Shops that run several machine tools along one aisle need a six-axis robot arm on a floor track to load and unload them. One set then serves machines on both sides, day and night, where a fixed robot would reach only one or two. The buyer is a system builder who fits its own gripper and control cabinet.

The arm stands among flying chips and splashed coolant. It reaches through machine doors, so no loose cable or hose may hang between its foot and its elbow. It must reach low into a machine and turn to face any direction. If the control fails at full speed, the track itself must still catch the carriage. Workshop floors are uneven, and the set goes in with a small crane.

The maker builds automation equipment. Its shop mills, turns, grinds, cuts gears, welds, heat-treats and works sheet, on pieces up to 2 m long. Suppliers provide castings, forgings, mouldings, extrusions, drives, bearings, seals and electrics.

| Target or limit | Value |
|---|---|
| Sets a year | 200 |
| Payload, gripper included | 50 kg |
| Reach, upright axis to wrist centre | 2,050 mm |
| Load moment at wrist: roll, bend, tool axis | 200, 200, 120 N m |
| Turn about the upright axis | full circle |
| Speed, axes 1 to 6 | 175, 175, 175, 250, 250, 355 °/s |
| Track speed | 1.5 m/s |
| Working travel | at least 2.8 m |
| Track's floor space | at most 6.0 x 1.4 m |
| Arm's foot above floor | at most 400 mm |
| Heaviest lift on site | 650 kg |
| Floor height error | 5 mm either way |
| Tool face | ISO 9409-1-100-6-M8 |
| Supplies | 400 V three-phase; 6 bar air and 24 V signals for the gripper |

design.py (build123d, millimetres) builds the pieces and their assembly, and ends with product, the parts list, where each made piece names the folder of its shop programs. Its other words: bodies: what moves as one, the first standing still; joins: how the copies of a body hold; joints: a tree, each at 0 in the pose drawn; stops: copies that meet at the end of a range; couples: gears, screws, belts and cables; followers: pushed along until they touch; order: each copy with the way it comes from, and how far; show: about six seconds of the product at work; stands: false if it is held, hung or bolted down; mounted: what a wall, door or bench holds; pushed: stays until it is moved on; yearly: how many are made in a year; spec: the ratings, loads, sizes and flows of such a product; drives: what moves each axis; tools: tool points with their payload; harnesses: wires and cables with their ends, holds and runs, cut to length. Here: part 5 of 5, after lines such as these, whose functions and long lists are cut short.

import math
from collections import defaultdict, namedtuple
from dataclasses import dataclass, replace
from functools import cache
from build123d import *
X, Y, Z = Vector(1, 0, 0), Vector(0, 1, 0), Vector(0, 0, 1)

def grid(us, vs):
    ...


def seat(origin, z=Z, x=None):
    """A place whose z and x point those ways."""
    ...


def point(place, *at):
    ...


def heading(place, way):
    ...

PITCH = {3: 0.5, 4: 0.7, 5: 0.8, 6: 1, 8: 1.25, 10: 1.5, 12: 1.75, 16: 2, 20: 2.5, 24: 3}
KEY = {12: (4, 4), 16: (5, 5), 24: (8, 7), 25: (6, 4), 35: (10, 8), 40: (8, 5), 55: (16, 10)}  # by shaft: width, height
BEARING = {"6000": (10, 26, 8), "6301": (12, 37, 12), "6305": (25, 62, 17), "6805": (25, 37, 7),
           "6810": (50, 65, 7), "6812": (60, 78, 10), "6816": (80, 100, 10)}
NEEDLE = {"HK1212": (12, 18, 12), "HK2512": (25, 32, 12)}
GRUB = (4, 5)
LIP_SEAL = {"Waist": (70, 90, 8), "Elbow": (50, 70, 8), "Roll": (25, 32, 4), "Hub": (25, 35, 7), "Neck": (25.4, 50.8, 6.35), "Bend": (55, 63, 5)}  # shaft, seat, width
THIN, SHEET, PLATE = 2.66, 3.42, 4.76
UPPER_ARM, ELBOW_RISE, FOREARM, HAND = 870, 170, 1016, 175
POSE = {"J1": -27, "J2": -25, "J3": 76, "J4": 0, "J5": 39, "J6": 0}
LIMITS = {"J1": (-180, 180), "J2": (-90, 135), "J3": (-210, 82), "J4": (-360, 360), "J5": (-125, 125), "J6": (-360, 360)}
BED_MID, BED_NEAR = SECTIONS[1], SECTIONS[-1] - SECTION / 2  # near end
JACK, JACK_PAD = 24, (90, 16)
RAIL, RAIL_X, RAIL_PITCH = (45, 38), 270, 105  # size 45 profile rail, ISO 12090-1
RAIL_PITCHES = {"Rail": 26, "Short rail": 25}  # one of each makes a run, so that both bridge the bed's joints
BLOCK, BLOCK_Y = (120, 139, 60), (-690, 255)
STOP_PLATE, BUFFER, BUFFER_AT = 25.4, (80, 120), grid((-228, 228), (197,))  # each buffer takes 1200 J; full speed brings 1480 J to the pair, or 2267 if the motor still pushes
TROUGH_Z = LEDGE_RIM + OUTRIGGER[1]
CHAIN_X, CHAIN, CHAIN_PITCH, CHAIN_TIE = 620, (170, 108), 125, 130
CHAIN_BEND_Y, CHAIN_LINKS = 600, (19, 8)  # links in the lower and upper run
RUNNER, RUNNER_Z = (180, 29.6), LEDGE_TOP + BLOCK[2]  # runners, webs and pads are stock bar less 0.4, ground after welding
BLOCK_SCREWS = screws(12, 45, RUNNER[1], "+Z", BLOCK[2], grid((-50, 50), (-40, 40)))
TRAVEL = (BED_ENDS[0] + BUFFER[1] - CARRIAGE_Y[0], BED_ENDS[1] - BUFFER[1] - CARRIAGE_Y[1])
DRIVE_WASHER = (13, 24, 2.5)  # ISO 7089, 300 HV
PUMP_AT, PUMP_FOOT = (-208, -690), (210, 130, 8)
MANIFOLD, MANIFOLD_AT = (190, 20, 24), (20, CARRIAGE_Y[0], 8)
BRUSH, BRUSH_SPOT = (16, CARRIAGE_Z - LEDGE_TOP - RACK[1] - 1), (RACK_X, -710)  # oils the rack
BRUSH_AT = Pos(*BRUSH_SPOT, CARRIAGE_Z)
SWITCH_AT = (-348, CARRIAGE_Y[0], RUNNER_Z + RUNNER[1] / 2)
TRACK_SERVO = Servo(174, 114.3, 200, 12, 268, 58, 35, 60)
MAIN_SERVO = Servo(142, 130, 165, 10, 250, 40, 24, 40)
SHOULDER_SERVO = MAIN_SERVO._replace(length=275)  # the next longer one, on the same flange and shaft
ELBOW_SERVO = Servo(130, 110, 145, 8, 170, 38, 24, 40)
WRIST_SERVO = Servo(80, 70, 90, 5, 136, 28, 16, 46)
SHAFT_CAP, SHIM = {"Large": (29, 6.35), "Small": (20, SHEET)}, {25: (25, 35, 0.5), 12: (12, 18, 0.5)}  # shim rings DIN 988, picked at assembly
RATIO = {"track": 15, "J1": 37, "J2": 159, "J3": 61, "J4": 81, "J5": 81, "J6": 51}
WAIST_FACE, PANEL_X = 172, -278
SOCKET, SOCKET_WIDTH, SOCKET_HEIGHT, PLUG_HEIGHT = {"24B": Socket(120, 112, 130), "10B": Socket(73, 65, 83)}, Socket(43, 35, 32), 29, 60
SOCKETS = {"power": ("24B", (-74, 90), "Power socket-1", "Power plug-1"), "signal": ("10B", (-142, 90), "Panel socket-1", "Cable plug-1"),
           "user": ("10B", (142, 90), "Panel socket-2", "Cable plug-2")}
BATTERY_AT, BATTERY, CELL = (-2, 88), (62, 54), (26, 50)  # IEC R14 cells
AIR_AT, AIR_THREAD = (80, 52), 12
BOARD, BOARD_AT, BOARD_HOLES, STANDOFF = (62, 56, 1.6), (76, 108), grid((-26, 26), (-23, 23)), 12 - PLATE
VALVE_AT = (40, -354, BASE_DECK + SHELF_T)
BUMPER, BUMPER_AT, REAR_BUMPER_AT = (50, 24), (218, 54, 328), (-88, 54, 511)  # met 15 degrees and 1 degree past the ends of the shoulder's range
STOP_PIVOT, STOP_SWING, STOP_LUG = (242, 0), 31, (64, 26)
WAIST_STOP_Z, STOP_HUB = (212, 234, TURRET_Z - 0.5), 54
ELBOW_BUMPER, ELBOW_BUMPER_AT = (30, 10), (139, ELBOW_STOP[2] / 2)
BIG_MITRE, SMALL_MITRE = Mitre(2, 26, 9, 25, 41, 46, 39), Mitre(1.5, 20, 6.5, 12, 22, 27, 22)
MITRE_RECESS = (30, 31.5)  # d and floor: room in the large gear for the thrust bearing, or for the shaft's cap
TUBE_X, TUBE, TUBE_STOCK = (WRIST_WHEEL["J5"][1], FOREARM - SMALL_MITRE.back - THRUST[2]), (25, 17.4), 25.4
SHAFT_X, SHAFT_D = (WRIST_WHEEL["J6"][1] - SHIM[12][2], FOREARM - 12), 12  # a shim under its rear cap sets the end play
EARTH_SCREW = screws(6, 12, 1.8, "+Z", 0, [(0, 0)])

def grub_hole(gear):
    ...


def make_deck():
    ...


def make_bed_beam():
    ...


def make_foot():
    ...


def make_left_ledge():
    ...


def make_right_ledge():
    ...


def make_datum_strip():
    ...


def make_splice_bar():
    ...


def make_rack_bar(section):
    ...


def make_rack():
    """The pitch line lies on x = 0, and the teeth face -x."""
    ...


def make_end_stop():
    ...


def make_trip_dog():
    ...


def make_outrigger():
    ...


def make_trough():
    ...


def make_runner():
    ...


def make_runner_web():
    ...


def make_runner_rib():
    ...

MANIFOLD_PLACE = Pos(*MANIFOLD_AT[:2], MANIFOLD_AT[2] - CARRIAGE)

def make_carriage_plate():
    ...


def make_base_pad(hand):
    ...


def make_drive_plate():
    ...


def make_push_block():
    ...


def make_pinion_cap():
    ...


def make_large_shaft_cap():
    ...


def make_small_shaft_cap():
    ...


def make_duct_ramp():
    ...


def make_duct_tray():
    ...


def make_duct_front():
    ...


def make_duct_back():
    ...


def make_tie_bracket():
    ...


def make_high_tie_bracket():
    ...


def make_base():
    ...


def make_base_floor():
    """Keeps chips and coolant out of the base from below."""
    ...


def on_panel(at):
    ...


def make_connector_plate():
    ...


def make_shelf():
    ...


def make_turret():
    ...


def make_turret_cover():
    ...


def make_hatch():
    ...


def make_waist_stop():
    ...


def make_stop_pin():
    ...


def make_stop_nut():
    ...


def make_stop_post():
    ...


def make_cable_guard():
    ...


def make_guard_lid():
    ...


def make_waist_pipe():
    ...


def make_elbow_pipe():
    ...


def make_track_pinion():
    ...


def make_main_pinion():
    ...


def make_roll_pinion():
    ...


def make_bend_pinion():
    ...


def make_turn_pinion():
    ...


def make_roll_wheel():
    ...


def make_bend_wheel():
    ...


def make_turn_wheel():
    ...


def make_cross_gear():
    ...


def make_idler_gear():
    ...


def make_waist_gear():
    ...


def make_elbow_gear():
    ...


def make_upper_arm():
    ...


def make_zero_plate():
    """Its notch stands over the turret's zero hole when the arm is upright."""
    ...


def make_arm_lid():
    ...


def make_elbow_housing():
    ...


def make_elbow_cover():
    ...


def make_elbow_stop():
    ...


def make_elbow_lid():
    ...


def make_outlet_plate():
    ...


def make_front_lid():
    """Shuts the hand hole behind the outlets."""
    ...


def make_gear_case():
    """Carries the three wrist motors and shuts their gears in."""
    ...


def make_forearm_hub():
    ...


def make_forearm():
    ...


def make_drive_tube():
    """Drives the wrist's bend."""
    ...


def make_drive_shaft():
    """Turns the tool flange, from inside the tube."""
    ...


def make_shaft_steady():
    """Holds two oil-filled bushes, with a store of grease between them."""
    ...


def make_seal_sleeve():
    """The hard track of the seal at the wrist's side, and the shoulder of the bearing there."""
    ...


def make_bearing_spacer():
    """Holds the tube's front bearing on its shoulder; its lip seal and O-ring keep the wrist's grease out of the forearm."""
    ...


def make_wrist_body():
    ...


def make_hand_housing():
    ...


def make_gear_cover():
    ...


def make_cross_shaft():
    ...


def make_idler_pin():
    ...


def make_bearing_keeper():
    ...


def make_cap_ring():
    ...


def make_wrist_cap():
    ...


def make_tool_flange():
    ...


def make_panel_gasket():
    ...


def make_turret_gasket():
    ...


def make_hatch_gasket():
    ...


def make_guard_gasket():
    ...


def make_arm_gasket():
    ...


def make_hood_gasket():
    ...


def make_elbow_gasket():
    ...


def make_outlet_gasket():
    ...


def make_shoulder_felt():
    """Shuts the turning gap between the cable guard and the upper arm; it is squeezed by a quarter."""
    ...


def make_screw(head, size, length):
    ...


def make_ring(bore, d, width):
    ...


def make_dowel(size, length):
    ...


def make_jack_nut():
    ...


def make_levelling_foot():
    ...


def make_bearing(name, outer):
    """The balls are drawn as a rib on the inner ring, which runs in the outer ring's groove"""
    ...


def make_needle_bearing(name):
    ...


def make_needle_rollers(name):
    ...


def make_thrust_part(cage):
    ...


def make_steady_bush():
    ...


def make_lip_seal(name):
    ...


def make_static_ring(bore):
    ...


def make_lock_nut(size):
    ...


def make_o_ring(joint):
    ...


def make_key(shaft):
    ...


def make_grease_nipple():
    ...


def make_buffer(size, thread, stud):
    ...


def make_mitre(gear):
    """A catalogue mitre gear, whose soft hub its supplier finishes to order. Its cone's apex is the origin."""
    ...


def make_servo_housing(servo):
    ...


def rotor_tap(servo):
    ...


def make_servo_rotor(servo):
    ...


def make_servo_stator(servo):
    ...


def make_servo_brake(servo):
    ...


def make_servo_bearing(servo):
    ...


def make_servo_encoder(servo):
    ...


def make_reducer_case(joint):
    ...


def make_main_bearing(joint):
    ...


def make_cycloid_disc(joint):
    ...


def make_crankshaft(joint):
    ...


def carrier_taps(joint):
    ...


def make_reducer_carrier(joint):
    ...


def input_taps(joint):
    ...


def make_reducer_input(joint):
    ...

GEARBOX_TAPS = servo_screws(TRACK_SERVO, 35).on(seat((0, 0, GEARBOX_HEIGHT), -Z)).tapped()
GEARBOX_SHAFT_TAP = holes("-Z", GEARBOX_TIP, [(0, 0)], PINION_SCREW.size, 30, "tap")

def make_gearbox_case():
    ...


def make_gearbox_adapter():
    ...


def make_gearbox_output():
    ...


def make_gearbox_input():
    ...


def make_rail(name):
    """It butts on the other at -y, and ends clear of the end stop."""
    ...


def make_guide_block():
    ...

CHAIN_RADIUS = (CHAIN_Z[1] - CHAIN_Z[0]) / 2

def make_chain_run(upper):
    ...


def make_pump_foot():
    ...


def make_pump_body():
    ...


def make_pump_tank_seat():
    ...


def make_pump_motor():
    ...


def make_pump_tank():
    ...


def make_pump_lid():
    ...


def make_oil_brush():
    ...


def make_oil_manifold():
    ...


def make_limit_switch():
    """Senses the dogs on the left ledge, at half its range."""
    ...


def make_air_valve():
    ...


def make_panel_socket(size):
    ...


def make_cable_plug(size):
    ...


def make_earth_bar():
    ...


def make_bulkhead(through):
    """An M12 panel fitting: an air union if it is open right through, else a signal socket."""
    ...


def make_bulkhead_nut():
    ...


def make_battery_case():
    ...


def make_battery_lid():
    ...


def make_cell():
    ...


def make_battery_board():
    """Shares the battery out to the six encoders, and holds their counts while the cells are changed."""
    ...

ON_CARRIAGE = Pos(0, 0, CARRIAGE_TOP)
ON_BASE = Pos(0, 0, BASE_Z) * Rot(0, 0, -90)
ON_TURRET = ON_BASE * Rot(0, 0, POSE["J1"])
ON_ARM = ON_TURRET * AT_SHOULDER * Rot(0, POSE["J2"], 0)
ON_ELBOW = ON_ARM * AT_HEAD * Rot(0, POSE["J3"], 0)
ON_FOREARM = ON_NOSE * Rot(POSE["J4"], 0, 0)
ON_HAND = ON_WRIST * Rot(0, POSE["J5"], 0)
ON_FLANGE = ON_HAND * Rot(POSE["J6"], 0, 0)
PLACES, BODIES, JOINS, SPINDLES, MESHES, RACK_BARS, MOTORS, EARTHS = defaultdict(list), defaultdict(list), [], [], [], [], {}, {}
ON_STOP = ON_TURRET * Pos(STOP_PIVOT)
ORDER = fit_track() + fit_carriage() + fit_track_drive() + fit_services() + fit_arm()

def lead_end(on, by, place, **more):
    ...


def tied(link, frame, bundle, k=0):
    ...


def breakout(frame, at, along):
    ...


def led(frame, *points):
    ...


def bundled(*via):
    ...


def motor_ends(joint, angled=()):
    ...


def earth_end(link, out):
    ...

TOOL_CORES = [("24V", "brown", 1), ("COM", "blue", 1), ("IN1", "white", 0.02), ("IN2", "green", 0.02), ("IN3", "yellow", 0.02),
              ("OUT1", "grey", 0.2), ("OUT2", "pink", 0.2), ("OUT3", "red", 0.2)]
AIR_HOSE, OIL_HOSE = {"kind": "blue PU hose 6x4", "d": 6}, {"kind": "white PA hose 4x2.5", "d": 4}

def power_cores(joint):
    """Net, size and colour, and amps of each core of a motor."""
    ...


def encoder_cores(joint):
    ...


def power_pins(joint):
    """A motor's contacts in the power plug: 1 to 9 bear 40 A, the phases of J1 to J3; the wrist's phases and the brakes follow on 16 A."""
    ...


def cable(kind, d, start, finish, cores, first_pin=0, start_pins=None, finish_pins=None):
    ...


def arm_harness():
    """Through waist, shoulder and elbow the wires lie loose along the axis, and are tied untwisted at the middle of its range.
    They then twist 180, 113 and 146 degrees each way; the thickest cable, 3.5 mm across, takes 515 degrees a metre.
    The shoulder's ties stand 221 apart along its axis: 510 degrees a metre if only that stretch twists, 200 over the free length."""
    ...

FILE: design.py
def track_harness():
    cabinet = seat((CHAIN_X, BED_NEAR + 40, TROUGH_Z + SHEET + 20), Y)
    plugs = {f"arm {name}": lead_end(socket, "heavy-duty 33" if name == "power" else "heavy-duty 42", ON_BASE * on_panel(at) * Pos(0, 0, SOCKET_HEIGHT + PLUG_HEIGHT),
                                     drawn=plug, keyed="coding pins") for name, (_, at, socket, plug) in SOCKETS.items()}
    plugs["arm power"] |= {"amps": 40, "mm2": 6}
    pins, cores = zip(*[pair for joint in POSE for pair in zip(power_pins(joint), power_cores(joint)) if pair[0]], ("PE", ("PE", "6 mm2 green-yellow", 0)))
    cores = [(net, size.replace("4 mm2", "6 mm2"), amps) for net, size, amps in cores]  # a size up, among so many loaded cores
    return {
        "name": "Track",
        "ends": {"cabinet": {"by": "open", "at": list(cabinet.position), "out": list(Y)}, **motor_ends("track", ("power",)),
                 **plugs, "earth": earth_end("base", -Y),
                 "pump": lead_end("Pump motor-1", "lead", ON_CARRIAGE * Pos(*PUMP_AT) * seat((-126, 0, 122), -Z)),
                 "limit": lead_end("Limit switch-1", "lead", Pos(SWITCH_AT) * seat((0, -13, 46))),
                 "air": lead_end("Air valve-1", "fitting", ON_BASE * Pos(VALVE_AT) * seat((15, 16, 32), X))},
        "holds": {"trough": tied("trough", Pos(), 41), "tray": tied("tray", ON_CARRIAGE, 41), "duct foot": breakout(ON_CARRIAGE, (320, -682, 42), (-1, 0, -0.3)),
                  "front": tied("carriage", ON_CARRIAGE, 37), "side": tied("carriage", ON_CARRIAGE, 37, 1), "rear": breakout(ON_CARRIAGE, (66, 555, 120), -X),
                  "edge": tied("carriage", ON_CARRIAGE, 13, 2), "corner": breakout(ON_CARRIAGE, (-270, -775, 30), -X)},
        "runs": [
            bundled("cabinet", 2260, "trough"), {"via": ["trough", round(CHAIN_PITCH * sum(CHAIN_LINKS) + 2 * CHAIN_TIE + math.pi * CHAIN_RADIUS), "tray"], "chain": True, "in": "Chain lower run-1"},
            bundled("tray", 556, *led(ON_CARRIAGE, (590, -655, 320), (500, -682, 295), (410, -682, 140)), "duct foot"),
            bundled("duct foot", 206, "front", 575, *led(ON_CARRIAGE, (320, -280, 52)), "side", 700, *led(ON_CARRIAGE, (320, 290, 54)), "rear"),
            ["rear", 247, "arm power"], ["rear", 315, "arm signal"], ["side", 150, "earth"],
            ["side", 590, *led(ON_CARRIAGE, (315, 280, 100), (215, 425, 125)), "arm user"],
            ["duct foot", 470, *led(ON_CARRIAGE, (205, -640, 120)), "track power"], ["duct foot", 610, *led(ON_CARRIAGE, (200, -665, 110), (205, -605, 420)), "track encoder"],
            ["duct foot", 274, "edge", 345, *led(ON_CARRIAGE, (-120, -775, 18)), "corner"],
            ["corner", 180, *led(ON_CARRIAGE, (-335, -730, 50)), "pump"], ["corner", 130, "limit"],
            ["corner", 815, *led(ON_CARRIAGE, (-345, -700, 25), (-335, -420, 90), (-332, -200, 235)), "air"],
        ],
        "wires": [["PE", "cabinet.89", "earth.1", "6 mm2 green-yellow flex 600 V"]],
        "cables": [
            cable("31-core screened servo chain cable 600 V", 23, "cabinet", "arm power", cores, finish_pins=pins),
            cable("12x2x0.5 screened chain cable", 14, "cabinet", "arm signal", [core for joint in POSE for core in encoder_cores(joint)], 38),
            cable("6x4 screened servo chain cable 600 V", 13, "cabinet", "track power", power_cores("track"), 62),
            cable("3x2x0.34 screened chain cable", 7, "cabinet", "track encoder", encoder_cores("track") + [("BAT7", "pink", 0.001), ("BAT0", "grey", 0.001)], 68),
            cable("2x0.75 grey screened chain cable 600 V", 6.5, "cabinet", "pump", [("PUMP", "brown", 1.3), ("COM", "blue", 1.3)], 74),
            cable("4x0.34 grey screened chain cable 600 V", 6, "cabinet", "limit", [("24V", "brown", 0.05), ("STOP1", "white", 0.02), ("COM", "blue", 0.05), ("STOP2", "black", 0.02)], 76),
            cable("8x0.5 screened chain cable 600 V", 8.5, "cabinet", "arm user", TOOL_CORES, 80),
            {**AIR_HOSE, "from": "cabinet", "to": "air"},
        ]}


def bed_earth():
    return {"name": "Bed earth", "runs": [["cabinet", 205, "earth"]], "wires": [["PE", "cabinet.1", "earth.1", "6 mm2 green-yellow flex 600 V"]],
            "ends": {"cabinet": {"by": "open", "at": [490, BED_NEAR + 165, 45], "out": list(Z)}, "earth": earth_end("bed", X)}}


def battery_lead():
    return {"name": "Battery lead", "after": "Battery lid-1", "runs": [["cells", 105, "board"]],
            "ends": {"cells": lead_end("Battery case-1", "lead", ON_BASE * on_panel(BATTERY_AT) * seat((0, 0, 3 - BATTERY[1]), -Z)), "board": {"board": "Battery board-1", "ref": "J1"}},
            "wires": [["+6V", "cells.1", "board.1", "AWG24 red", 0.02], ["GND", "cells.2", "board.2", "AWG24 black", 0.02]]}


def hose(name, kind, start, finish, *via, holds=None, after=()):
    """after: the steps at which its two ends are pushed in, while a hand still reaches them."""
    ends = {"in": lead_end(start[0], "fitting", start[1]), "out": lead_end(finish[0], "fitting", finish[1])}
    for end, step in zip(ends.values(), after):
        end["after"] = step
    return {"name": name, "ends": ends, "holds": holds or {}, "runs": [["in", *via, "out"]], "cables": [{**kind, "from": "in", "to": "out"}]}

def hoses():
    manifold = ON_CARRIAGE * MANIFOLD_PLACE
    lines = [hose("Arm air", AIR_HOSE, ("Air valve-1", ON_BASE * Pos(VALVE_AT) * seat((-15, 16, 32), -X)), ("Air union-1", ON_BASE * on_panel(AIR_AT) * Pos(0, 0, 16)),
                  865, *led(ON_BASE, (-250, -325, 200), (-350, -190, 40), (-360, 20, 25))),
             hose("Oil feed", OIL_HOSE, ("Pump body-1", ON_CARRIAGE * Pos(*PUMP_AT) * seat((50, -56, 36), -Y)), ("Oil manifold-1", manifold * seat((-MANIFOLD[0] / 2, -10, -5), -X)),
                  160, *led(ON_CARRIAGE, (-150, -800, 20)))]
    for k, (x, y) in enumerate(grid((-RAIL_X, RAIL_X), BLOCK_Y)):
        side, far = math.copysign(1, x), y > 0
        outlet = "Oil manifold-1", manifold * seat((side * (62 if far else 84), -10, -5 - MANIFOLD[2] / 2), -Z)
        nipple = f"Guide block-{k + 1}", seat((x - side * 43, y - 60, RUNNER_Z - 16), X * -side)
        clips = {f"clip {i}": {"by": "glue", "after": "@left runner", "on": f"Runner-{1 if side > 0 else 2}", **breakout(Pos(), (side * 197.5, at, RUNNER_Z + 15), Y)} for i, at in enumerate((-600, -270, 60))}
        via = [290 - 15 * side, "clip 0", 333, "clip 1", 333, "clip 2", 165] if far else [203 - 17 * side]
        lines.append(hose(f"Oil line {k + 1}", OIL_HOSE, outlet, nipple, *via, holds=clips if far else None, after=(outlet[0], nipple[0])))
    outlet = "Oil manifold-1", manifold * seat((20, -10, -5 - MANIFOLD[2] / 2), -Z)
    return [*lines, hose("Rack oil", OIL_HOSE, outlet, ("Oil brush-1", BRUSH_AT * seat((-BRUSH[0] / 2, 0, -60), -X)), 135, after=(outlet[0], "Oil brush-1"))]


HARNESSES = [arm_harness(), battery_lead(), track_harness(), bed_earth(), *hoses()]


# ---------------------------------------------------------------- what each piece is

YELLOW, BLUE, GREY, DARK, BLACK = "#f2c411 paint", "#232d96 paint", "#8f96a3 paint", "#3b3b3f paint", "#151517 paint"
S235, IRON, CAST_ALLOY, BAR_ALLOY, GEAR_STEEL = "mild steel S235", "ductile iron", "aluminium A356", "aluminium 6061-T6", "alloy steel 42CrMo4"
MADE = {
    (S235, BLUE): ["Deck", "Bed beam", "Foot", "Rack bar", "End rack bar", "End stop", "Runner", "Runner web", "Runner rib", "Carriage plate", "Drive plate", "Push block"],
    (S235, "steel"): ["Left ledge", "Right ledge", "Datum strip", "Splice bar", "Left-hand pad", "Right-hand pad"],
    (S235, GREY): ["Outrigger", "Trough", "Duct ramp", "Duct tray", "Duct front", "Duct back"],
    (S235, "zinc steel"): ["Trip dog", "Tie bracket", "High tie bracket", "Shelf", "Base floor", "Pinion cap", "Large shaft cap", "Small shaft cap", "Bearing keeper", "Zero plate"],
    (S235, YELLOW): ["Hatch", "Waist stop", "Elbow stop", "Elbow lid", "Outlet plate", "Front lid"],
    (S235, DARK): ["Connector plate"],
    ("cast iron", DARK): ["Base"],
    (IRON, YELLOW): ["Turret", "Upper arm"],
    (CAST_ALLOY, YELLOW): ["Turret cover", "Cable guard", "Guard lid", "Arm lid", "Elbow housing", "Elbow cover", "Forearm", "Wrist body", "Hand housing", "Gear cover"],
    (BAR_ALLOY, "aluminium"): ["Gear case", "Bearing spacer"],
    (BAR_ALLOY, YELLOW): ["Forearm hub"],
    (BAR_ALLOY, BLACK): ["Wrist cap", "Cap ring"],
    ("steel C45", "steel"): ["Waist pipe", "Elbow pipe", "Idler pin"],
    ("steel C45", "blackened steel"): ["Rack", "Tool flange", "Stop post", "Stop nut"],
    (GEAR_STEEL, "blackened steel"): ["Stop pin"],
    ("hardened shaft steel", "steel"): ["Drive shaft", "Drive tube"],
    (GEAR_STEEL, "steel"): ["Track pinion", "Main pinion", "Waist gear", "Elbow gear", "Roll pinion", "Bend pinion", "Turn pinion",
                            "Roll wheel", "Bend wheel", "Turn wheel", "Cross gear", "Idler gear", "Cross shaft", "Seal sleeve"],
    ("phosphor bronze", "bronze"): ["Shaft steady"],
    ("rubber NBR", "black rubber"): [f"{cover} gasket" for cover in ("Panel", "Turret", "Hatch", "Guard", "Arm", "Hood", "Elbow", "Outlet")],
    ("felt", "black felt"): ["Shoulder felt"],
    ("FR4", "green"): ["Battery board"],
}


def female(table):
    return [{"male": False, "d": hole.d, "pitch": PITCH[hole.d], "from": list(hole.at), "to": list(hole.at + hole.way * hole.depth)} for hole in table]


def thread(male, d, pitch, start, end):
    return [{"male": male, "d": d, "pitch": pitch, "from": [0, 0, start], "to": [0, 0, end]}]


def bought(name, finish="steel", material="steel", **more):
    return {"bought": name, "finish": finish, "material": material, **more}


def piece_list():
    pieces = {name: {"folder": name.lower().replace(" ", "_").replace("-", "_"), "material": material, "finish": finish} for (material, finish), names in MADE.items() for name in names}
    for name in PLACES:
        standard = {"Cap screw": "ISO4762", "Button screw": "ISO7380", "Sunk screw": "ISO10642", "Set screw": "ISO4026",
                    "Lock nut": "ISO7040", "Dowel": "ISO2338", "O-ring": "ORING"}.get(name.rpartition(" ")[0])
        if standard:
            pieces[name] = {"bought": f"{standard} {name.split()[-1]}", "finish": "black rubber" if standard == "ORING" else "blackened steel"}
    for name, sizes in BEARING.items():
        clearance = " C3" * (name == "6000")  # the idler's press fit takes up 0.01 of it
        pieces |= {f"Bearing {name} {part}": bought("sealed ball bearing {}-2RS{}, {} x {} x {}".format(name, clearance, *sizes)) for part in ("inner", "outer")}
    for kind, torque, amps, rpm, power, brake, grams in (("Track", 22, 14, 3000, 4, 35, 32000), ("Main", 21, 16, 4700, 4.4, 35, 21000), ("Shoulder", 23, 17.5, 4700, 4.8, 35, 24000),
                                                         ("Elbow", 12, 9, 4000, 2.5, 20, 12500), ("Wrist", 3.2, 4, 5000, 1, 4, 4000)):
        unit = (f"AC servo motor 400 V {power} kW without end, {torque} N m at {amps} A, which it gives up to {rpm} rpm during a move, "
                f"with 90 V holding brake of {brake} N m, shaft seal and absolute encoder")
        for part, share, finish in (("housing", 0.22, BLACK), ("stator", 0.42, "copper"), ("rotor", 0.2, "steel"), ("brake", 0.12, "steel"), ("encoder", 0.02, "#d8343c plastic")):
            pieces[f"{kind} servo {part}"] = bought(unit, finish, grams=round(share * grams))
        pieces[f"{kind} servo bearing"] = bought(unit)
    for _, rotor, servo, _ in MOTORS.values():
        pieces[rotor.rpartition("-")[0]]["threads"] = female(rotor_tap(servo))
    for joint, rating in (("J1", 1960), ("J2", 3130), ("J3", 1300), ("J4", 490), ("J5", 410), ("J6", 245)):
        unit = f"two-stage cycloidal reducer {RATIO[joint]}:1, {rating} N m, with main bearings and seals"
        pieces |= {f"{joint} {part}": bought(unit) for part in ("main bearing", "cycloid disc", "crankshaft")}
        pieces[f"{joint} reducer case"] = bought(unit, BLACK)
        pieces[f"{joint} reducer seal"] = bought(unit, "black rubber", "rubber NBR")
        pieces[f"{joint} reducer carrier"] = bought(unit, "blackened steel", threads=female(carrier_taps(joint)))
        pieces[f"{joint} reducer input"] = bought(unit, threads=female(input_taps(joint)))
    for name, gear in (("Large mitre gear", BIG_MITRE), ("Small mitre gear", SMALL_MITRE)):
        hub = f"bore {gear.bore} H7, keyway {KEY[gear.bore][0]} JS9, M{GRUB[0]} thread" + f", counterbore {MITRE_RECESS[0]} to {gear.back - MITRE_RECESS[1]} from the back" * (gear is BIG_MITRE)
        pieces[name] = bought(f"mitre gear with hardened and ground teeth, module {gear.module}, {gear.teeth} teeth, soft hub finished to order: {hub}", threads=female(grub_hole(gear)))
    gearbox, pump, chain = f"planetary gearbox {RATIO['track']}:1, 450 N m", "electric oil pump 24 V 30 W with 1 l tank", "open energy chain 170 x 108, pitch 125, R210"
    power = "size 24B, modules of 9 contacts of 40 A 690 V and 24 of 16 A 500 V, leading earth contact"
    signal = "size 10B, 42 contacts of 10 A 250 V"
    return pieces | {
        "Gearbox case": bought(gearbox, BLACK, grams=11000), "Gearbox adapter": bought(gearbox, BLACK, grams=4500, threads=female(GEARBOX_TAPS)),
        "Gearbox output": bought(gearbox, grams=8000, threads=female(GEARBOX_SHAFT_TAP)), "Gearbox input": bought(gearbox, grams=1200),
        "Pump foot": bought(pump, BLACK, "aluminium", grams=700), "Pump tank seat": bought(pump, BLACK, "aluminium", grams=300),
        "Pump body": bought(pump, "aluminium", "aluminium", grams=1200), "Pump motor": bought(pump, BLACK, grams=1500),
        "Pump tank": bought(pump, "clear", "PA6", grams=250), "Pump lid": bought(pump, "grey plastic", "PA6", grams=150),
        "Chain lower run": bought(chain, "#45474d plastic", "PA6-GF30", grams=13000), "Chain upper run": bought(chain, "#45474d plastic", "PA6-GF30", grams=7000),
        **{name: bought(f"profile rail, size 45, {RAIL_PITCH * count} long, one end ground for butting") for name, count in RAIL_PITCHES.items()},
        "Guide block": bought("flanged ball guide block, size 45", grams=2800, threads=female(BLOCK_SCREWS.tapped())),
        "Levelling foot": bought("hollow levelling foot M24 x 84 for an M12 floor anchor, pad 90", "blackened steel", threads=thread(True, JACK, PITCH[JACK], JACK_PAD[1], 100)),
        "Jack nut": bought("heavy hexagon nut M24", "blackened steel", threads=thread(False, JACK, PITCH[JACK], 0, 24)),
        "End buffer": bought("cellular polyurethane crane buffer 80 x 120, 1200 J, with striking plate and M12 stud", "black rubber", "TPU", grams=600, threads=thread(True, 12, PITCH[12], 0, -22)),
        "Shoulder buffer": bought("rubber buffer 50 x 24 with M10 stud", "black rubber", "rubber NR", threads=thread(True, 10, PITCH[10], 0, -16)),
        "Elbow buffer": bought("rubber buffer 30 x 10 with M8 stud", "black rubber", "rubber NR", threads=thread(True, 8, PITCH[8], 0, -14)),
        "Oil manifold": bought("metering oil manifold, five outlets", "aluminium", "aluminium"),
        "Oil brush": bought("oiling brush on a stem with M8 stud and side inlet", "brass", "brass", grams=90, threads=thread(True, 8, PITCH[8], 0, 10)),
        "Limit switch": bought("inductive safety sensor 24 V, two channels, 4 mm range", "light grey plastic", "PBT-GF30", grams=150),
        "Air valve": bought("air shut-off valve with regulator, 10 bar", "white plastic", "aluminium", grams=250),
        "Power socket": bought(f"heavy-duty EMC panel socket with two locking levers, {power}", "aluminium", "aluminium", grams=380),
        "Power plug": bought(f"heavy-duty EMC hood plug with screen gland, {power}", "grey paint", "aluminium", grams=460),
        "Panel socket": bought(f"heavy-duty EMC panel socket with two locking levers, {signal}", "aluminium", "aluminium", grams=160),
        "Cable plug": bought(f"heavy-duty EMC hood plug with screen gland, {signal}", "grey paint", "aluminium", grams=220),
        "Earth bar": bought("earth terminal bar, 8 ways to 10 mm2", "brass", "brass"),
        "Air union": bought("push-in bulkhead union for 6 mm hose", "nickel", "brass", threads=thread(True, AIR_THREAD, 1, 0, -14)),
        "Tool socket": bought("M12 panel feed-through, 8 pins", "nickel", "brass", threads=thread(True, AIR_THREAD, 1, 0, -14)),
        "Bulkhead nut": bought("panel nut M12 x 1", "nickel", "brass", threads=thread(False, AIR_THREAD, 1, 0, 4)),
        "Battery case": bought("panel battery holder for four R14 cells in series, with leads", "black plastic", "ABS", grams=70),
        "Battery lid": bought("lid with spring contacts for the battery holder", "black plastic", "ABS", grams=30),
        "Cell": bought("alkaline cell LR14 1.5 V", grams=68),
        "Drain plug": {"bought": "ISO4026 M6x8", "finish": "blackened steel"}, "Lock washer M6": bought("wedge lock washer pair M6, 10.8 x 1.8", "zinc steel"),
        "Outlet plug": {"bought": "ISO4026 M12x12", "finish": "blackened steel"}, "Blanking plug": {"bought": "ISO4026 M8x8", "finish": "blackened steel"},
        "Steady bush": bought("oil-filled sintered bronze bush 12 x 15 x 12", "bronze", "sintered bronze"),
        **{f"Thrust {part}": bought("needle thrust bearing AXK1226 with two washers AS1226") for part in ("washer", "needles")},
        "Standoff": {"bought": "STANDOFF M3x12"}, "Washer M6": {"bought": "ISO7089 M6"}, "Washer M12": {"bought": "ISO7089 M12"},
        "Grease nipple": bought("grease nipple DIN 71412 M6", "zinc steel", threads=thread(True, 6, PITCH[6], 0, -5.5)),
        **{f"{name} lip seal": bought("shaft seal {} x {} x {}".format(*sizes), "black rubber", "rubber NBR") for name, sizes in LIP_SEAL.items()},
        **{name: bought("shim ring DIN 988 {} x {} x {}".format(*SHIM[bore])) for name, bore in (("Mitre shim", BIG_MITRE.bore), ("Shaft shim", SHAFT_D))},
        **{f"Needle {part} {name}": bought(f"drawn cup needle bearing {name}") for part in ("bearing", "rollers") for name in NEEDLE},
        "Key 4x4": bought("parallel key DIN 6885 A 4 x 4 x 12"), "Key 6x4": bought("low parallel key DIN 6885 A 6 x 4 x 12"),
    }


def axis_joint(name, on, moves, frame, way, at=(0, 0, 0)):
    """Ranges are the controller's, which also keeps the links clear of each other, the floor, the track's motor and the oil pump."""
    return {"name": name, "type": "hinge", "on": on, "moves": moves, "at": list(point(frame, at)), "axis": list(heading(frame, way)),
            "range": [limit - POSE[name] for limit in LIMITS[name]]}


def drive(joint, rated, peak, speed, **more):
    return {"joint": joint, "by": list(MOTORS[joint][:2]), "rated": rated, "peak": peak, "speed": speed, "brake": True, **more}


def copies(piece, shape):
    return [place * shape for place in PLACES[piece]]


if __name__ == "__main__":
    assembly = Compound(children=[
        *copies("Deck", make_deck()),  # Deck
        *copies("Bed beam", make_bed_beam()),  # Bed beam
        *copies("Left ledge", make_left_ledge()),  # Left ledge
        *copies("Right ledge", make_right_ledge()),  # Right ledge
        *copies("Datum strip", make_datum_strip()),  # Datum strip
        *copies("Rack bar", make_rack_bar(section=1)),  # Rack bar
        *copies("End rack bar", make_rack_bar(section=0)),  # End rack bar
        *copies("Foot", make_foot()),  # Foot
        *copies("Levelling foot", make_levelling_foot()),  # Levelling foot
        *copies("Jack nut", make_jack_nut()),  # Jack nut
        *copies("Splice bar", make_splice_bar()),  # Splice bar
        *copies("Rail", make_rail("Rail")),  # Rail
        *copies("Short rail", make_rail("Short rail")),  # Short rail
        *copies("Rack", make_rack()),  # Rack
        *copies("Trip dog", make_trip_dog()),  # Trip dog
        *copies("Outrigger", make_outrigger()),  # Outrigger
        *copies("Lock washer M6", make_ring(6.5, 10.8, EARTH_SCREW.grip)),  # Lock washer M6
        *copies("Trough", make_trough()),  # Trough
        *copies("Tie bracket", make_tie_bracket()),  # Tie bracket
        *copies("High tie bracket", make_high_tie_bracket()),  # High tie bracket
        *copies("Lock nut M5", make_lock_nut(5)),  # Lock nut M5
        *copies("Guide block", make_guide_block()),  # Guide block
        *copies("Runner", make_runner()),  # Runner
        *copies("Runner web", make_runner_web()),  # Runner web
        *copies("Runner rib", make_runner_rib()),  # Runner rib
        *copies("Carriage plate", make_carriage_plate()),  # Carriage plate
        *copies("Right-hand pad", make_base_pad(hand=1)),  # Right-hand pad
        *copies("Left-hand pad", make_base_pad(hand=-1)),  # Left-hand pad
        *copies("Oil brush", make_oil_brush()),  # Oil brush
        *copies("End stop", make_end_stop()),  # End stop
        *copies("End buffer", make_buffer(BUFFER, 12, 22)),  # End buffer
        *copies("Gearbox output", make_gearbox_output()),  # Gearbox output
        *copies("Gearbox input", make_gearbox_input()),  # Gearbox input
        *copies("Gearbox case", make_gearbox_case()),  # Gearbox case
        *copies("Gearbox adapter", make_gearbox_adapter()),  # Gearbox adapter
        *copies("Track pinion", make_track_pinion()),  # Track pinion
        *copies("Pinion cap", make_pinion_cap()),  # Pinion cap
        *copies("Washer M12", make_ring(*DRIVE_WASHER)),  # Washer M12
        *copies("Drive plate", make_drive_plate()),  # Drive plate
        *copies("Push block", make_push_block()),  # Push block
        *copies("Track servo housing", make_servo_housing(TRACK_SERVO)),  # Track servo housing
        *copies("Track servo stator", make_servo_stator(TRACK_SERVO)),  # Track servo stator
        *copies("Track servo brake", make_servo_brake(TRACK_SERVO)),  # Track servo brake
        *copies("Track servo encoder", make_servo_encoder(TRACK_SERVO)),  # Track servo encoder
        *copies("Track servo bearing", make_servo_bearing(TRACK_SERVO)),  # Track servo bearing
        *copies("Track servo rotor", make_servo_rotor(TRACK_SERVO)),  # Track servo rotor
        *copies("Pump body", make_pump_body()),  # Pump body
        *copies("Pump foot", make_pump_foot()),  # Pump foot
        *copies("Pump tank seat", make_pump_tank_seat()),  # Pump tank seat
        *copies("Pump motor", make_pump_motor()),  # Pump motor
        *copies("Pump tank", make_pump_tank()),  # Pump tank
        *copies("Pump lid", make_pump_lid()),  # Pump lid
        *copies("Oil manifold", make_oil_manifold()),  # Oil manifold
        *copies("Limit switch", make_limit_switch()),  # Limit switch
        *copies("Duct ramp", make_duct_ramp()),  # Duct ramp
        *copies("Duct tray", make_duct_tray()),  # Duct tray
        *copies("Duct front", make_duct_front()),  # Duct front
        *copies("Duct back", make_duct_back()),  # Duct back
        *copies("Chain lower run", make_chain_run(upper=False)),  # Chain lower run
        *copies("Chain upper run", make_chain_run(upper=True)),  # Chain upper run
        *copies("Lock nut M6", make_lock_nut(6)),  # Lock nut M6
        *copies("Turret", make_turret()),  # Turret
        *copies("Grease nipple", make_grease_nipple()),  # Grease nipple
        *copies("Drain plug", make_screw("ISO4026", 6, 8)),  # Drain plug
        *copies("Outlet plug", make_screw("ISO4026", 12, 12)),  # Outlet plug
        *copies("Blanking plug", make_screw("ISO4026", 8, 8)),  # Blanking plug
        *copies("Waist lip seal", make_lip_seal("Waist")),  # Waist lip seal
        *copies("J1 reducer input", make_reducer_input("J1")),  # J1 reducer input
        *copies("J1 reducer carrier", make_reducer_carrier("J1")),  # J1 reducer carrier
        *copies("J1 reducer case", make_reducer_case("J1")),  # J1 reducer case
        *copies("J1 reducer seal", make_o_ring("J1")),  # J1 reducer seal
        *copies("J1 main bearing", make_main_bearing("J1")),  # J1 main bearing
        *copies("J1 cycloid disc", make_cycloid_disc("J1")),  # J1 cycloid disc
        *copies("J1 crankshaft", make_crankshaft("J1")),  # J1 crankshaft
        *copies("Waist gear", make_waist_gear()),  # Waist gear
        *copies("Bearing 6816 inner", make_bearing("6816", outer=False)),  # Bearing 6816 inner
        *copies("Bearing 6816 outer", make_bearing("6816", outer=True)),  # Bearing 6816 outer
        *copies("Main pinion", make_main_pinion()),  # Main pinion
        *copies("Large shaft cap", make_large_shaft_cap()),  # Large shaft cap
        *copies("O-ring 130x1.5", make_static_ring(130)),  # O-ring 130x1.5
        *copies("Main servo housing", make_servo_housing(MAIN_SERVO)),  # Main servo housing
        *copies("Main servo stator", make_servo_stator(MAIN_SERVO)),  # Main servo stator
        *copies("Main servo brake", make_servo_brake(MAIN_SERVO)),  # Main servo brake
        *copies("Main servo encoder", make_servo_encoder(MAIN_SERVO)),  # Main servo encoder
        *copies("Main servo bearing", make_servo_bearing(MAIN_SERVO)),  # Main servo bearing
        *copies("Main servo rotor", make_servo_rotor(MAIN_SERVO)),  # Main servo rotor
        *copies("Waist stop", make_waist_stop()),  # Waist stop
        *copies("Stop pin", make_stop_pin()),  # Stop pin
        *copies("Stop nut", make_stop_nut()),  # Stop nut
        *copies("Stop post", make_stop_post()),  # Stop post
        *copies("Shoulder buffer", make_buffer(BUMPER, 10, 16)),  # Shoulder buffer
        *copies("Base", make_base()),  # Base
        *copies("O-ring 110x1.5", make_static_ring(110)),  # O-ring 110x1.5
        *copies("O-ring 70x1.5", make_static_ring(70)),  # O-ring 70x1.5
        *copies("Waist pipe", make_waist_pipe()),  # Waist pipe
        *copies("Connector plate", make_connector_plate()),  # Connector plate
        *copies("Standoff", make_ring(3, 4.2, PLATE + STANDOFF)),  # Standoff
        *copies("Battery board", make_battery_board()),  # Battery board
        *copies("Panel socket", make_panel_socket("10B")),  # Panel socket
        *copies("Power socket", make_panel_socket("24B")),  # Power socket
        *copies("Earth bar", make_earth_bar()),  # Earth bar
        *copies("Air union", make_bulkhead(through=True)),  # Air union
        *copies("Bulkhead nut", make_bulkhead_nut()),  # Bulkhead nut
        *copies("Battery case", make_battery_case()),  # Battery case
        *copies("Cell", make_cell()),  # Cell
        *copies("Battery lid", make_battery_lid()),  # Battery lid
        *copies("Panel gasket", make_panel_gasket()),  # Panel gasket
        *copies("J2 reducer input", make_reducer_input("J2")),  # J2 reducer input
        *copies("J2 reducer carrier", make_reducer_carrier("J2")),  # J2 reducer carrier
        *copies("J2 reducer case", make_reducer_case("J2")),  # J2 reducer case
        *copies("J2 reducer seal", make_o_ring("J2")),  # J2 reducer seal
        *copies("J2 main bearing", make_main_bearing("J2")),  # J2 main bearing
        *copies("J2 cycloid disc", make_cycloid_disc("J2")),  # J2 cycloid disc
        *copies("J2 crankshaft", make_crankshaft("J2")),  # J2 crankshaft
        *copies("Shoulder servo housing", make_servo_housing(SHOULDER_SERVO)),  # Shoulder servo housing
        *copies("Shoulder servo stator", make_servo_stator(SHOULDER_SERVO)),  # Shoulder servo stator
        *copies("Shoulder servo brake", make_servo_brake(SHOULDER_SERVO)),  # Shoulder servo brake
        *copies("Shoulder servo encoder", make_servo_encoder(SHOULDER_SERVO)),  # Shoulder servo encoder
        *copies("Shoulder servo bearing", make_servo_bearing(SHOULDER_SERVO)),  # Shoulder servo bearing
        *copies("Shoulder servo rotor", make_servo_rotor(SHOULDER_SERVO)),  # Shoulder servo rotor
        *copies("Upper arm", make_upper_arm()),  # Upper arm
        *copies("O-ring 140x1.5", make_static_ring(140)),  # O-ring 140x1.5
        *copies("Zero plate", make_zero_plate()),  # Zero plate
        *copies("Cable guard", make_cable_guard()),  # Cable guard
        *copies("Shoulder felt", make_shoulder_felt()),  # Shoulder felt
        *copies("Elbow housing", make_elbow_housing()),  # Elbow housing
        *copies("Elbow lip seal", make_lip_seal("Elbow")),  # Elbow lip seal
        *copies("Roll lip seal", make_lip_seal("Roll")),  # Roll lip seal
        *copies("Hub lip seal", make_lip_seal("Hub")),  # Hub lip seal
        *copies("Neck lip seal", make_lip_seal("Neck")),  # Neck lip seal
        *copies("Bend lip seal", make_lip_seal("Bend")),  # Bend lip seal
        *copies("J3 reducer input", make_reducer_input("J3")),  # J3 reducer input
        *copies("J3 reducer carrier", make_reducer_carrier("J3")),  # J3 reducer carrier
        *copies("J3 reducer case", make_reducer_case("J3")),  # J3 reducer case
        *copies("J3 reducer seal", make_o_ring("J3")),  # J3 reducer seal
        *copies("J3 main bearing", make_main_bearing("J3")),  # J3 main bearing
        *copies("J3 cycloid disc", make_cycloid_disc("J3")),  # J3 cycloid disc
        *copies("J3 crankshaft", make_crankshaft("J3")),  # J3 crankshaft
        *copies("Elbow gear", make_elbow_gear()),  # Elbow gear
        *copies("Bearing 6812 inner", make_bearing("6812", outer=False)),  # Bearing 6812 inner
        *copies("Bearing 6812 outer", make_bearing("6812", outer=True)),  # Bearing 6812 outer
        *copies("Elbow servo housing", make_servo_housing(ELBOW_SERVO)),  # Elbow servo housing
        *copies("Elbow servo stator", make_servo_stator(ELBOW_SERVO)),  # Elbow servo stator
        *copies("Elbow servo brake", make_servo_brake(ELBOW_SERVO)),  # Elbow servo brake
        *copies("Elbow servo encoder", make_servo_encoder(ELBOW_SERVO)),  # Elbow servo encoder
        *copies("Elbow servo bearing", make_servo_bearing(ELBOW_SERVO)),  # Elbow servo bearing
        *copies("Elbow servo rotor", make_servo_rotor(ELBOW_SERVO)),  # Elbow servo rotor
        *copies("J4 reducer input", make_reducer_input("J4")),  # J4 reducer input
        *copies("J4 reducer carrier", make_reducer_carrier("J4")),  # J4 reducer carrier
        *copies("J4 reducer case", make_reducer_case("J4")),  # J4 reducer case
        *copies("J4 reducer seal", make_o_ring("J4")),  # J4 reducer seal
        *copies("J4 main bearing", make_main_bearing("J4")),  # J4 main bearing
        *copies("J4 cycloid disc", make_cycloid_disc("J4")),  # J4 cycloid disc
        *copies("J4 crankshaft", make_crankshaft("J4")),  # J4 crankshaft
        *copies("Needle bearing HK2512", make_needle_bearing("HK2512")),  # Needle bearing HK2512
        *copies("Needle rollers HK2512", make_needle_rollers("HK2512")),  # Needle rollers HK2512
        *copies("Roll wheel", make_roll_wheel()),  # Roll wheel
        *copies("Outlet plate", make_outlet_plate()),  # Outlet plate
        *copies("Front lid", make_front_lid()),  # Front lid
        *copies("Tool socket", make_bulkhead(through=False)),  # Tool socket
        *copies("Outlet gasket", make_outlet_gasket()),  # Outlet gasket
        *copies("Elbow stop", make_elbow_stop()),  # Elbow stop
        *copies("Elbow buffer", make_buffer(ELBOW_BUMPER, 8, 14)),  # Elbow buffer
        *copies("O-ring 50x1.5", make_static_ring(50)),  # O-ring 50x1.5
        *copies("Elbow pipe", make_elbow_pipe()),  # Elbow pipe
        *copies("Forearm hub", make_forearm_hub()),  # Forearm hub
        *copies("Drive tube", make_drive_tube()),  # Drive tube
        *copies("Drive shaft", make_drive_shaft()),  # Drive shaft
        *copies("Bearing 6805 inner", make_bearing("6805", outer=False)),  # Bearing 6805 inner
        *copies("Bearing 6805 outer", make_bearing("6805", outer=True)),  # Bearing 6805 outer
        *copies("O-ring 100x1.5", make_static_ring(100)),  # O-ring 100x1.5
        *copies("Forearm", make_forearm()),  # Forearm
        *copies("O-ring 74x1.5", make_static_ring(74)),  # O-ring 74x1.5
        *copies("Shaft steady", make_shaft_steady()),  # Shaft steady
        *copies("Steady bush", make_steady_bush()),  # Steady bush
        *copies("Thrust washer", make_thrust_part(cage=False)),  # Thrust washer
        *copies("Thrust needles", make_thrust_part(cage=True)),  # Thrust needles
        *copies("Needle bearing HK1212", make_needle_bearing("HK1212")),  # Needle bearing HK1212
        *copies("Needle rollers HK1212", make_needle_rollers("HK1212")),  # Needle rollers HK1212
        *copies("Bearing 6305 inner", make_bearing("6305", outer=False)),  # Bearing 6305 inner
        *copies("Bearing 6305 outer", make_bearing("6305", outer=True)),  # Bearing 6305 outer
        *copies("Key 6x4", make_key(TUBE[0])),  # Key 6x4
        *copies("Large mitre gear", make_mitre(BIG_MITRE)),  # Large mitre gear
        *copies("Bearing spacer", make_bearing_spacer()),  # Bearing spacer
        *copies("O-ring 59x1.5", make_static_ring(59)),  # O-ring 59x1.5
        *copies("Bend wheel", make_bend_wheel()),  # Bend wheel
        *copies("Key 4x4", make_key(SHAFT_D)),  # Key 4x4
        *copies("Small mitre gear", make_mitre(SMALL_MITRE)),  # Small mitre gear
        *copies("Turn wheel", make_turn_wheel()),  # Turn wheel
        *copies("Shaft shim", make_ring(*SHIM[SHAFT_D])),  # Shaft shim
        *copies("Small shaft cap", make_small_shaft_cap()),  # Small shaft cap
        *copies("Wrist body", make_wrist_body()),  # Wrist body
        *copies("Seal sleeve", make_seal_sleeve()),  # Seal sleeve
        *copies("Mitre shim", make_ring(*SHIM[BIG_MITRE.bore])),  # Mitre shim
        *copies("Hand housing", make_hand_housing()),  # Hand housing
        *copies("J5 reducer input", make_reducer_input("J5")),  # J5 reducer input
        *copies("J5 reducer carrier", make_reducer_carrier("J5")),  # J5 reducer carrier
        *copies("J5 reducer case", make_reducer_case("J5")),  # J5 reducer case
        *copies("J5 reducer seal", make_o_ring("J5")),  # J5 reducer seal
        *copies("J5 main bearing", make_main_bearing("J5")),  # J5 main bearing
        *copies("J5 cycloid disc", make_cycloid_disc("J5")),  # J5 cycloid disc
        *copies("J5 crankshaft", make_crankshaft("J5")),  # J5 crankshaft
        *copies("Wrist cap", make_wrist_cap()),  # Wrist cap
        *copies("Cap ring", make_cap_ring()),  # Cap ring
        *copies("Bearing keeper", make_bearing_keeper()),  # Bearing keeper
        *copies("Bearing 6810 inner", make_bearing("6810", outer=False)),  # Bearing 6810 inner
        *copies("Bearing 6810 outer", make_bearing("6810", outer=True)),  # Bearing 6810 outer
        *copies("Cross shaft", make_cross_shaft()),  # Cross shaft
        *copies("Bearing 6301 inner", make_bearing("6301", outer=False)),  # Bearing 6301 inner
        *copies("Bearing 6301 outer", make_bearing("6301", outer=True)),  # Bearing 6301 outer
        *copies("Cross gear", make_cross_gear()),  # Cross gear
        *copies("Idler gear", make_idler_gear()),  # Idler gear
        *copies("Idler pin", make_idler_pin()),  # Idler pin
        *copies("Bearing 6000 inner", make_bearing("6000", outer=False)),  # Bearing 6000 inner
        *copies("Bearing 6000 outer", make_bearing("6000", outer=True)),  # Bearing 6000 outer
        *copies("Washer M6", make_ring(6.4, 12, 1.6)),  # Washer M6
        *copies("J6 reducer input", make_reducer_input("J6")),  # J6 reducer input
        *copies("J6 reducer carrier", make_reducer_carrier("J6")),  # J6 reducer carrier
        *copies("J6 reducer case", make_reducer_case("J6")),  # J6 reducer case
        *copies("J6 reducer seal", make_o_ring("J6")),  # J6 reducer seal
        *copies("J6 main bearing", make_main_bearing("J6")),  # J6 main bearing
        *copies("J6 cycloid disc", make_cycloid_disc("J6")),  # J6 cycloid disc
        *copies("J6 crankshaft", make_crankshaft("J6")),  # J6 crankshaft
        *copies("Tool flange", make_tool_flange()),  # Tool flange
        *copies("Gear cover", make_gear_cover()),  # Gear cover
        *copies("Gear case", make_gear_case()),  # Gear case
        *copies("Roll pinion", make_roll_pinion()),  # Roll pinion
        *copies("Wrist servo housing", make_servo_housing(WRIST_SERVO)),  # Wrist servo housing
        *copies("Wrist servo stator", make_servo_stator(WRIST_SERVO)),  # Wrist servo stator
        *copies("Wrist servo brake", make_servo_brake(WRIST_SERVO)),  # Wrist servo brake
        *copies("Wrist servo encoder", make_servo_encoder(WRIST_SERVO)),  # Wrist servo encoder
        *copies("Wrist servo bearing", make_servo_bearing(WRIST_SERVO)),  # Wrist servo bearing
        *copies("Wrist servo rotor", make_servo_rotor(WRIST_SERVO)),  # Wrist servo rotor
        *copies("Bend pinion", make_bend_pinion()),  # Bend pinion
        *copies("Turn pinion", make_turn_pinion()),  # Turn pinion
        *copies("Base floor", make_base_floor()),  # Base floor
        *copies("Turret gasket", make_turret_gasket()),  # Turret gasket
        *copies("Turret cover", make_turret_cover()),  # Turret cover
        *copies("Hatch gasket", make_hatch_gasket()),  # Hatch gasket
        *copies("Hatch", make_hatch()),  # Hatch
        *copies("Guard gasket", make_guard_gasket()),  # Guard gasket
        *copies("Guard lid", make_guard_lid()),  # Guard lid
        *copies("Arm gasket", make_arm_gasket()),  # Arm gasket
        *copies("Arm lid", make_arm_lid()),  # Arm lid
        *copies("Elbow gasket", make_elbow_gasket()),  # Elbow gasket
        *copies("Elbow lid", make_elbow_lid()),  # Elbow lid
        *copies("Hood gasket", make_hood_gasket()),  # Hood gasket
        *copies("Elbow cover", make_elbow_cover()),  # Elbow cover
        *copies("Shelf", make_shelf()),  # Shelf
        *copies("Air valve", make_air_valve()),  # Air valve
        *copies("Cable plug", make_cable_plug("10B")),  # Cable plug
        *copies("Power plug", make_cable_plug("24B")),  # Power plug
        *copies("Button screw M3x8", make_screw("ISO7380", 3, 8)),  # Button screw M3x8
        *copies("Button screw M4x12", make_screw("ISO7380", 4, 12)),  # Button screw M4x12
        *copies("Button screw M5x8", make_screw("ISO7380", 5, 8)),  # Button screw M5x8
        *copies("Button screw M5x16", make_screw("ISO7380", 5, 16)),  # Button screw M5x16
        *copies("Button screw M6x16", make_screw("ISO7380", 6, 16)),  # Button screw M6x16
        *copies("Cap screw M3x6", make_screw("ISO4762", 3, 6)),  # Cap screw M3x6
        *copies("Cap screw M4x8", make_screw("ISO4762", 4, 8)),  # Cap screw M4x8
        *copies("Cap screw M4x16", make_screw("ISO4762", 4, 16)),  # Cap screw M4x16
        *copies("Cap screw M4x25", make_screw("ISO4762", 4, 25)),  # Cap screw M4x25
        *copies("Cap screw M5x10", make_screw("ISO4762", 5, 10)),  # Cap screw M5x10
        *copies("Cap screw M5x20", make_screw("ISO4762", 5, 20)),  # Cap screw M5x20
        *copies("Cap screw M5x30", make_screw("ISO4762", 5, 30)),  # Cap screw M5x30
        *copies("Cap screw M5x35", make_screw("ISO4762", 5, 35)),  # Cap screw M5x35
        *copies("Cap screw M6x12", make_screw("ISO4762", 6, 12)),  # Cap screw M6x12
        *copies("Cap screw M6x16", make_screw("ISO4762", 6, 16)),  # Cap screw M6x16
        *copies("Cap screw M6x20", make_screw("ISO4762", 6, 20)),  # Cap screw M6x20
        *copies("Cap screw M6x25", make_screw("ISO4762", 6, 25)),  # Cap screw M6x25
        *copies("Cap screw M6x30", make_screw("ISO4762", 6, 30)),  # Cap screw M6x30
        *copies("Cap screw M6x75", make_screw("ISO4762", 6, 75)),  # Cap screw M6x75
        *copies("Cap screw M8x20", make_screw("ISO4762", 8, 20)),  # Cap screw M8x20
        *copies("Cap screw M8x25", make_screw("ISO4762", 8, 25)),  # Cap screw M8x25
        *copies("Cap screw M8x30", make_screw("ISO4762", 8, 30)),  # Cap screw M8x30
        *copies("Cap screw M8x40", make_screw("ISO4762", 8, 40)),  # Cap screw M8x40
        *copies("Cap screw M8x45", make_screw("ISO4762", 8, 45)),  # Cap screw M8x45
        *copies("Cap screw M10x12", make_screw("ISO4762", 10, 12)),  # Cap screw M10x12
        *copies("Cap screw M10x30", make_screw("ISO4762", 10, 30)),  # Cap screw M10x30
        *copies("Cap screw M10x35", make_screw("ISO4762", 10, 35)),  # Cap screw M10x35
        *copies("Cap screw M10x45", make_screw("ISO4762", 10, 45)),  # Cap screw M10x45
        *copies("Cap screw M12x35", make_screw("ISO4762", 12, 35)),  # Cap screw M12x35
        *copies("Cap screw M12x40", make_screw("ISO4762", 12, 40)),  # Cap screw M12x40
        *copies("Cap screw M12x45", make_screw("ISO4762", 12, 45)),  # Cap screw M12x45
        *copies("Cap screw M12x50", make_screw("ISO4762", 12, 50)),  # Cap screw M12x50
        *copies("Cap screw M12x75", make_screw("ISO4762", 12, 75)),  # Cap screw M12x75
        *copies("Cap screw M16x45", make_screw("ISO4762", 16, 45)),  # Cap screw M16x45
        *copies("Cap screw M20x65", make_screw("ISO4762", 20, 65)),  # Cap screw M20x65
        *copies("Dowel 6x16", make_dowel(6, 16)),  # Dowel 6x16
        *copies("Dowel 6x20", make_dowel(6, 20)),  # Dowel 6x20
        *copies("Dowel 10x30", make_dowel(10, 30)),  # Dowel 10x30
        *copies("Dowel 10x55", make_dowel(10, 55)),  # Dowel 10x55
        *copies("Dowel 12x35", make_dowel(12, 35)),  # Dowel 12x35
        *copies("Dowel 12x40", make_dowel(12, 40)),  # Dowel 12x40
        *copies("Set screw M4x5", make_screw("ISO4026", 4, 5)),  # Set screw M4x5
        *copies("Sunk screw M3x10", make_screw("ISO10642", 3, 10)),  # Sunk screw M3x10
        *copies("Sunk screw M5x16", make_screw("ISO10642", 5, 16)),  # Sunk screw M5x16
        *copies("Sunk screw M8x20", make_screw("ISO10642", 8, 20)),  # Sunk screw M8x20
        *copies("Sunk screw M12x35", make_screw("ISO10642", 12, 35)),  # Sunk screw M12x35
        *copies("Sunk screw M12x80", make_screw("ISO10642", 12, 80)),  # Sunk screw M12x80
    ])

product = {
    "name": "Six-axis arm on a floor track",
    "yearly": 200,
    "pieces": piece_list(),
    "bodies": dict(BODIES),
    "joins": JOINS,
    "joints": [
        {"name": "track", "type": "slide", "on": "bed", "moves": "carriage", "at": [RAIL_X, 0, RUNNER_Z], "axis": [0, 1, 0], "range": list(TRAVEL)},
        axis_joint("J1", "carriage", "turret", ON_TURRET, Z, (0, 0, WAIST_FACE)),
        axis_joint("J2", "turret", "upper arm", ON_ARM, Y),
        axis_joint("J3", "upper arm", "elbow", ON_ELBOW, Y),
        axis_joint("J4", "elbow", "forearm", ON_FOREARM, X),
        axis_joint("J5", "forearm", "hand", ON_HAND, Y),
        axis_joint("J6", "hand", "flange", ON_FLANGE, X, (HAND, 0, 0)),
        {"name": "stop swing", "type": "hinge", "on": "turret", "moves": "waist stop", "at": list(point(ON_STOP, 0, 0, WAIST_STOP_Z[1])),
         "axis": [0, 0, 1], "range": [-STOP_SWING, STOP_SWING]},
        *SPINDLES,
    ],
    "stops": [{"joint": "track", "at": TRAVEL[1], "between": ["Runner-2", "End buffer-1"]},
              {"joint": "track", "at": TRAVEL[0], "between": ["Runner-1", "End buffer-3"]},
              *({"joint": "stop swing", "at": way * STOP_SWING, "between": ["Waist stop-1", "J1 reducer case-1"]} for way in (-1, 1))],
    "followers": [{"joint": "stop swing", "between": ["Waist stop-1", "Stop post-1"], "pushed": True}],
    "couples": MESHES,
    # Rated: motor torque x ratio x efficiency (0.9 on the track, 0.85 at J2, down to 0.7 at J6). Peak: twice that, but J2's is held to 1.9 times its reducer's rating.
    # The motor of J6 turns with J4 as well as with J5
    "drives": [drive("track", 4100, 8200, 1500), drive("J1", 1860, 3700, 175), drive("J2", 3100, 5900, 175), drive("J3", 1250, 2500, 175),
               drive("J4", 255, 510, 250), drive("J5", 240, 480, 250, **{"with": "J4"}), drive("J6", 140, 280, 355, **{"with": "J5"})],
    "tools": [{"on": "Tool flange-1", "at": list(point(ON_FLANGE, HAND, 0, 0)), "payload_kg": 50}],
    "harnesses": HARNESSES,
    "order": ORDER,
    "show": [{"move": {"J1": -63, "J2": 50, "J3": -70, "J5": 20}, "seconds": 1.4},
             {"move": {"J2": 10, "J3": -45, "J5": 35, "J6": 180}, "seconds": 0.8},
             {"move": {"track": -2400, "J1": 117}, "seconds": 2.6},
             {"move": {"J2": 55, "J3": -85, "J4": 90, "J5": -70, "J6": -90}, "seconds": 1.3},
             {"move": {"track": 0, "J1": 0, "J2": 0, "J3": 0, "J4": 0, "J5": 0, "J6": 0}, "seconds": 2.6}],
    "stands": False,
    "mounted": [f"Levelling foot-{k + 1}" for k in range(len(PLACES["Levelling foot"]))],
    # The arm weighs 560 kg; the track's 270 kg a metre and its carriage's 450 kg are estimates.
    "spec": {"grams": 2455000, "volts": 400, "mates": [["Tool flange-1", "PCD 100"]],
             "flows": [{"of": "air", "bar": 6, "bore": 3.5, **{end: list(point(at, 0, 0, 14)) for end, at in zip(("in", "out"), PLACES["Air union"])}}]},
}
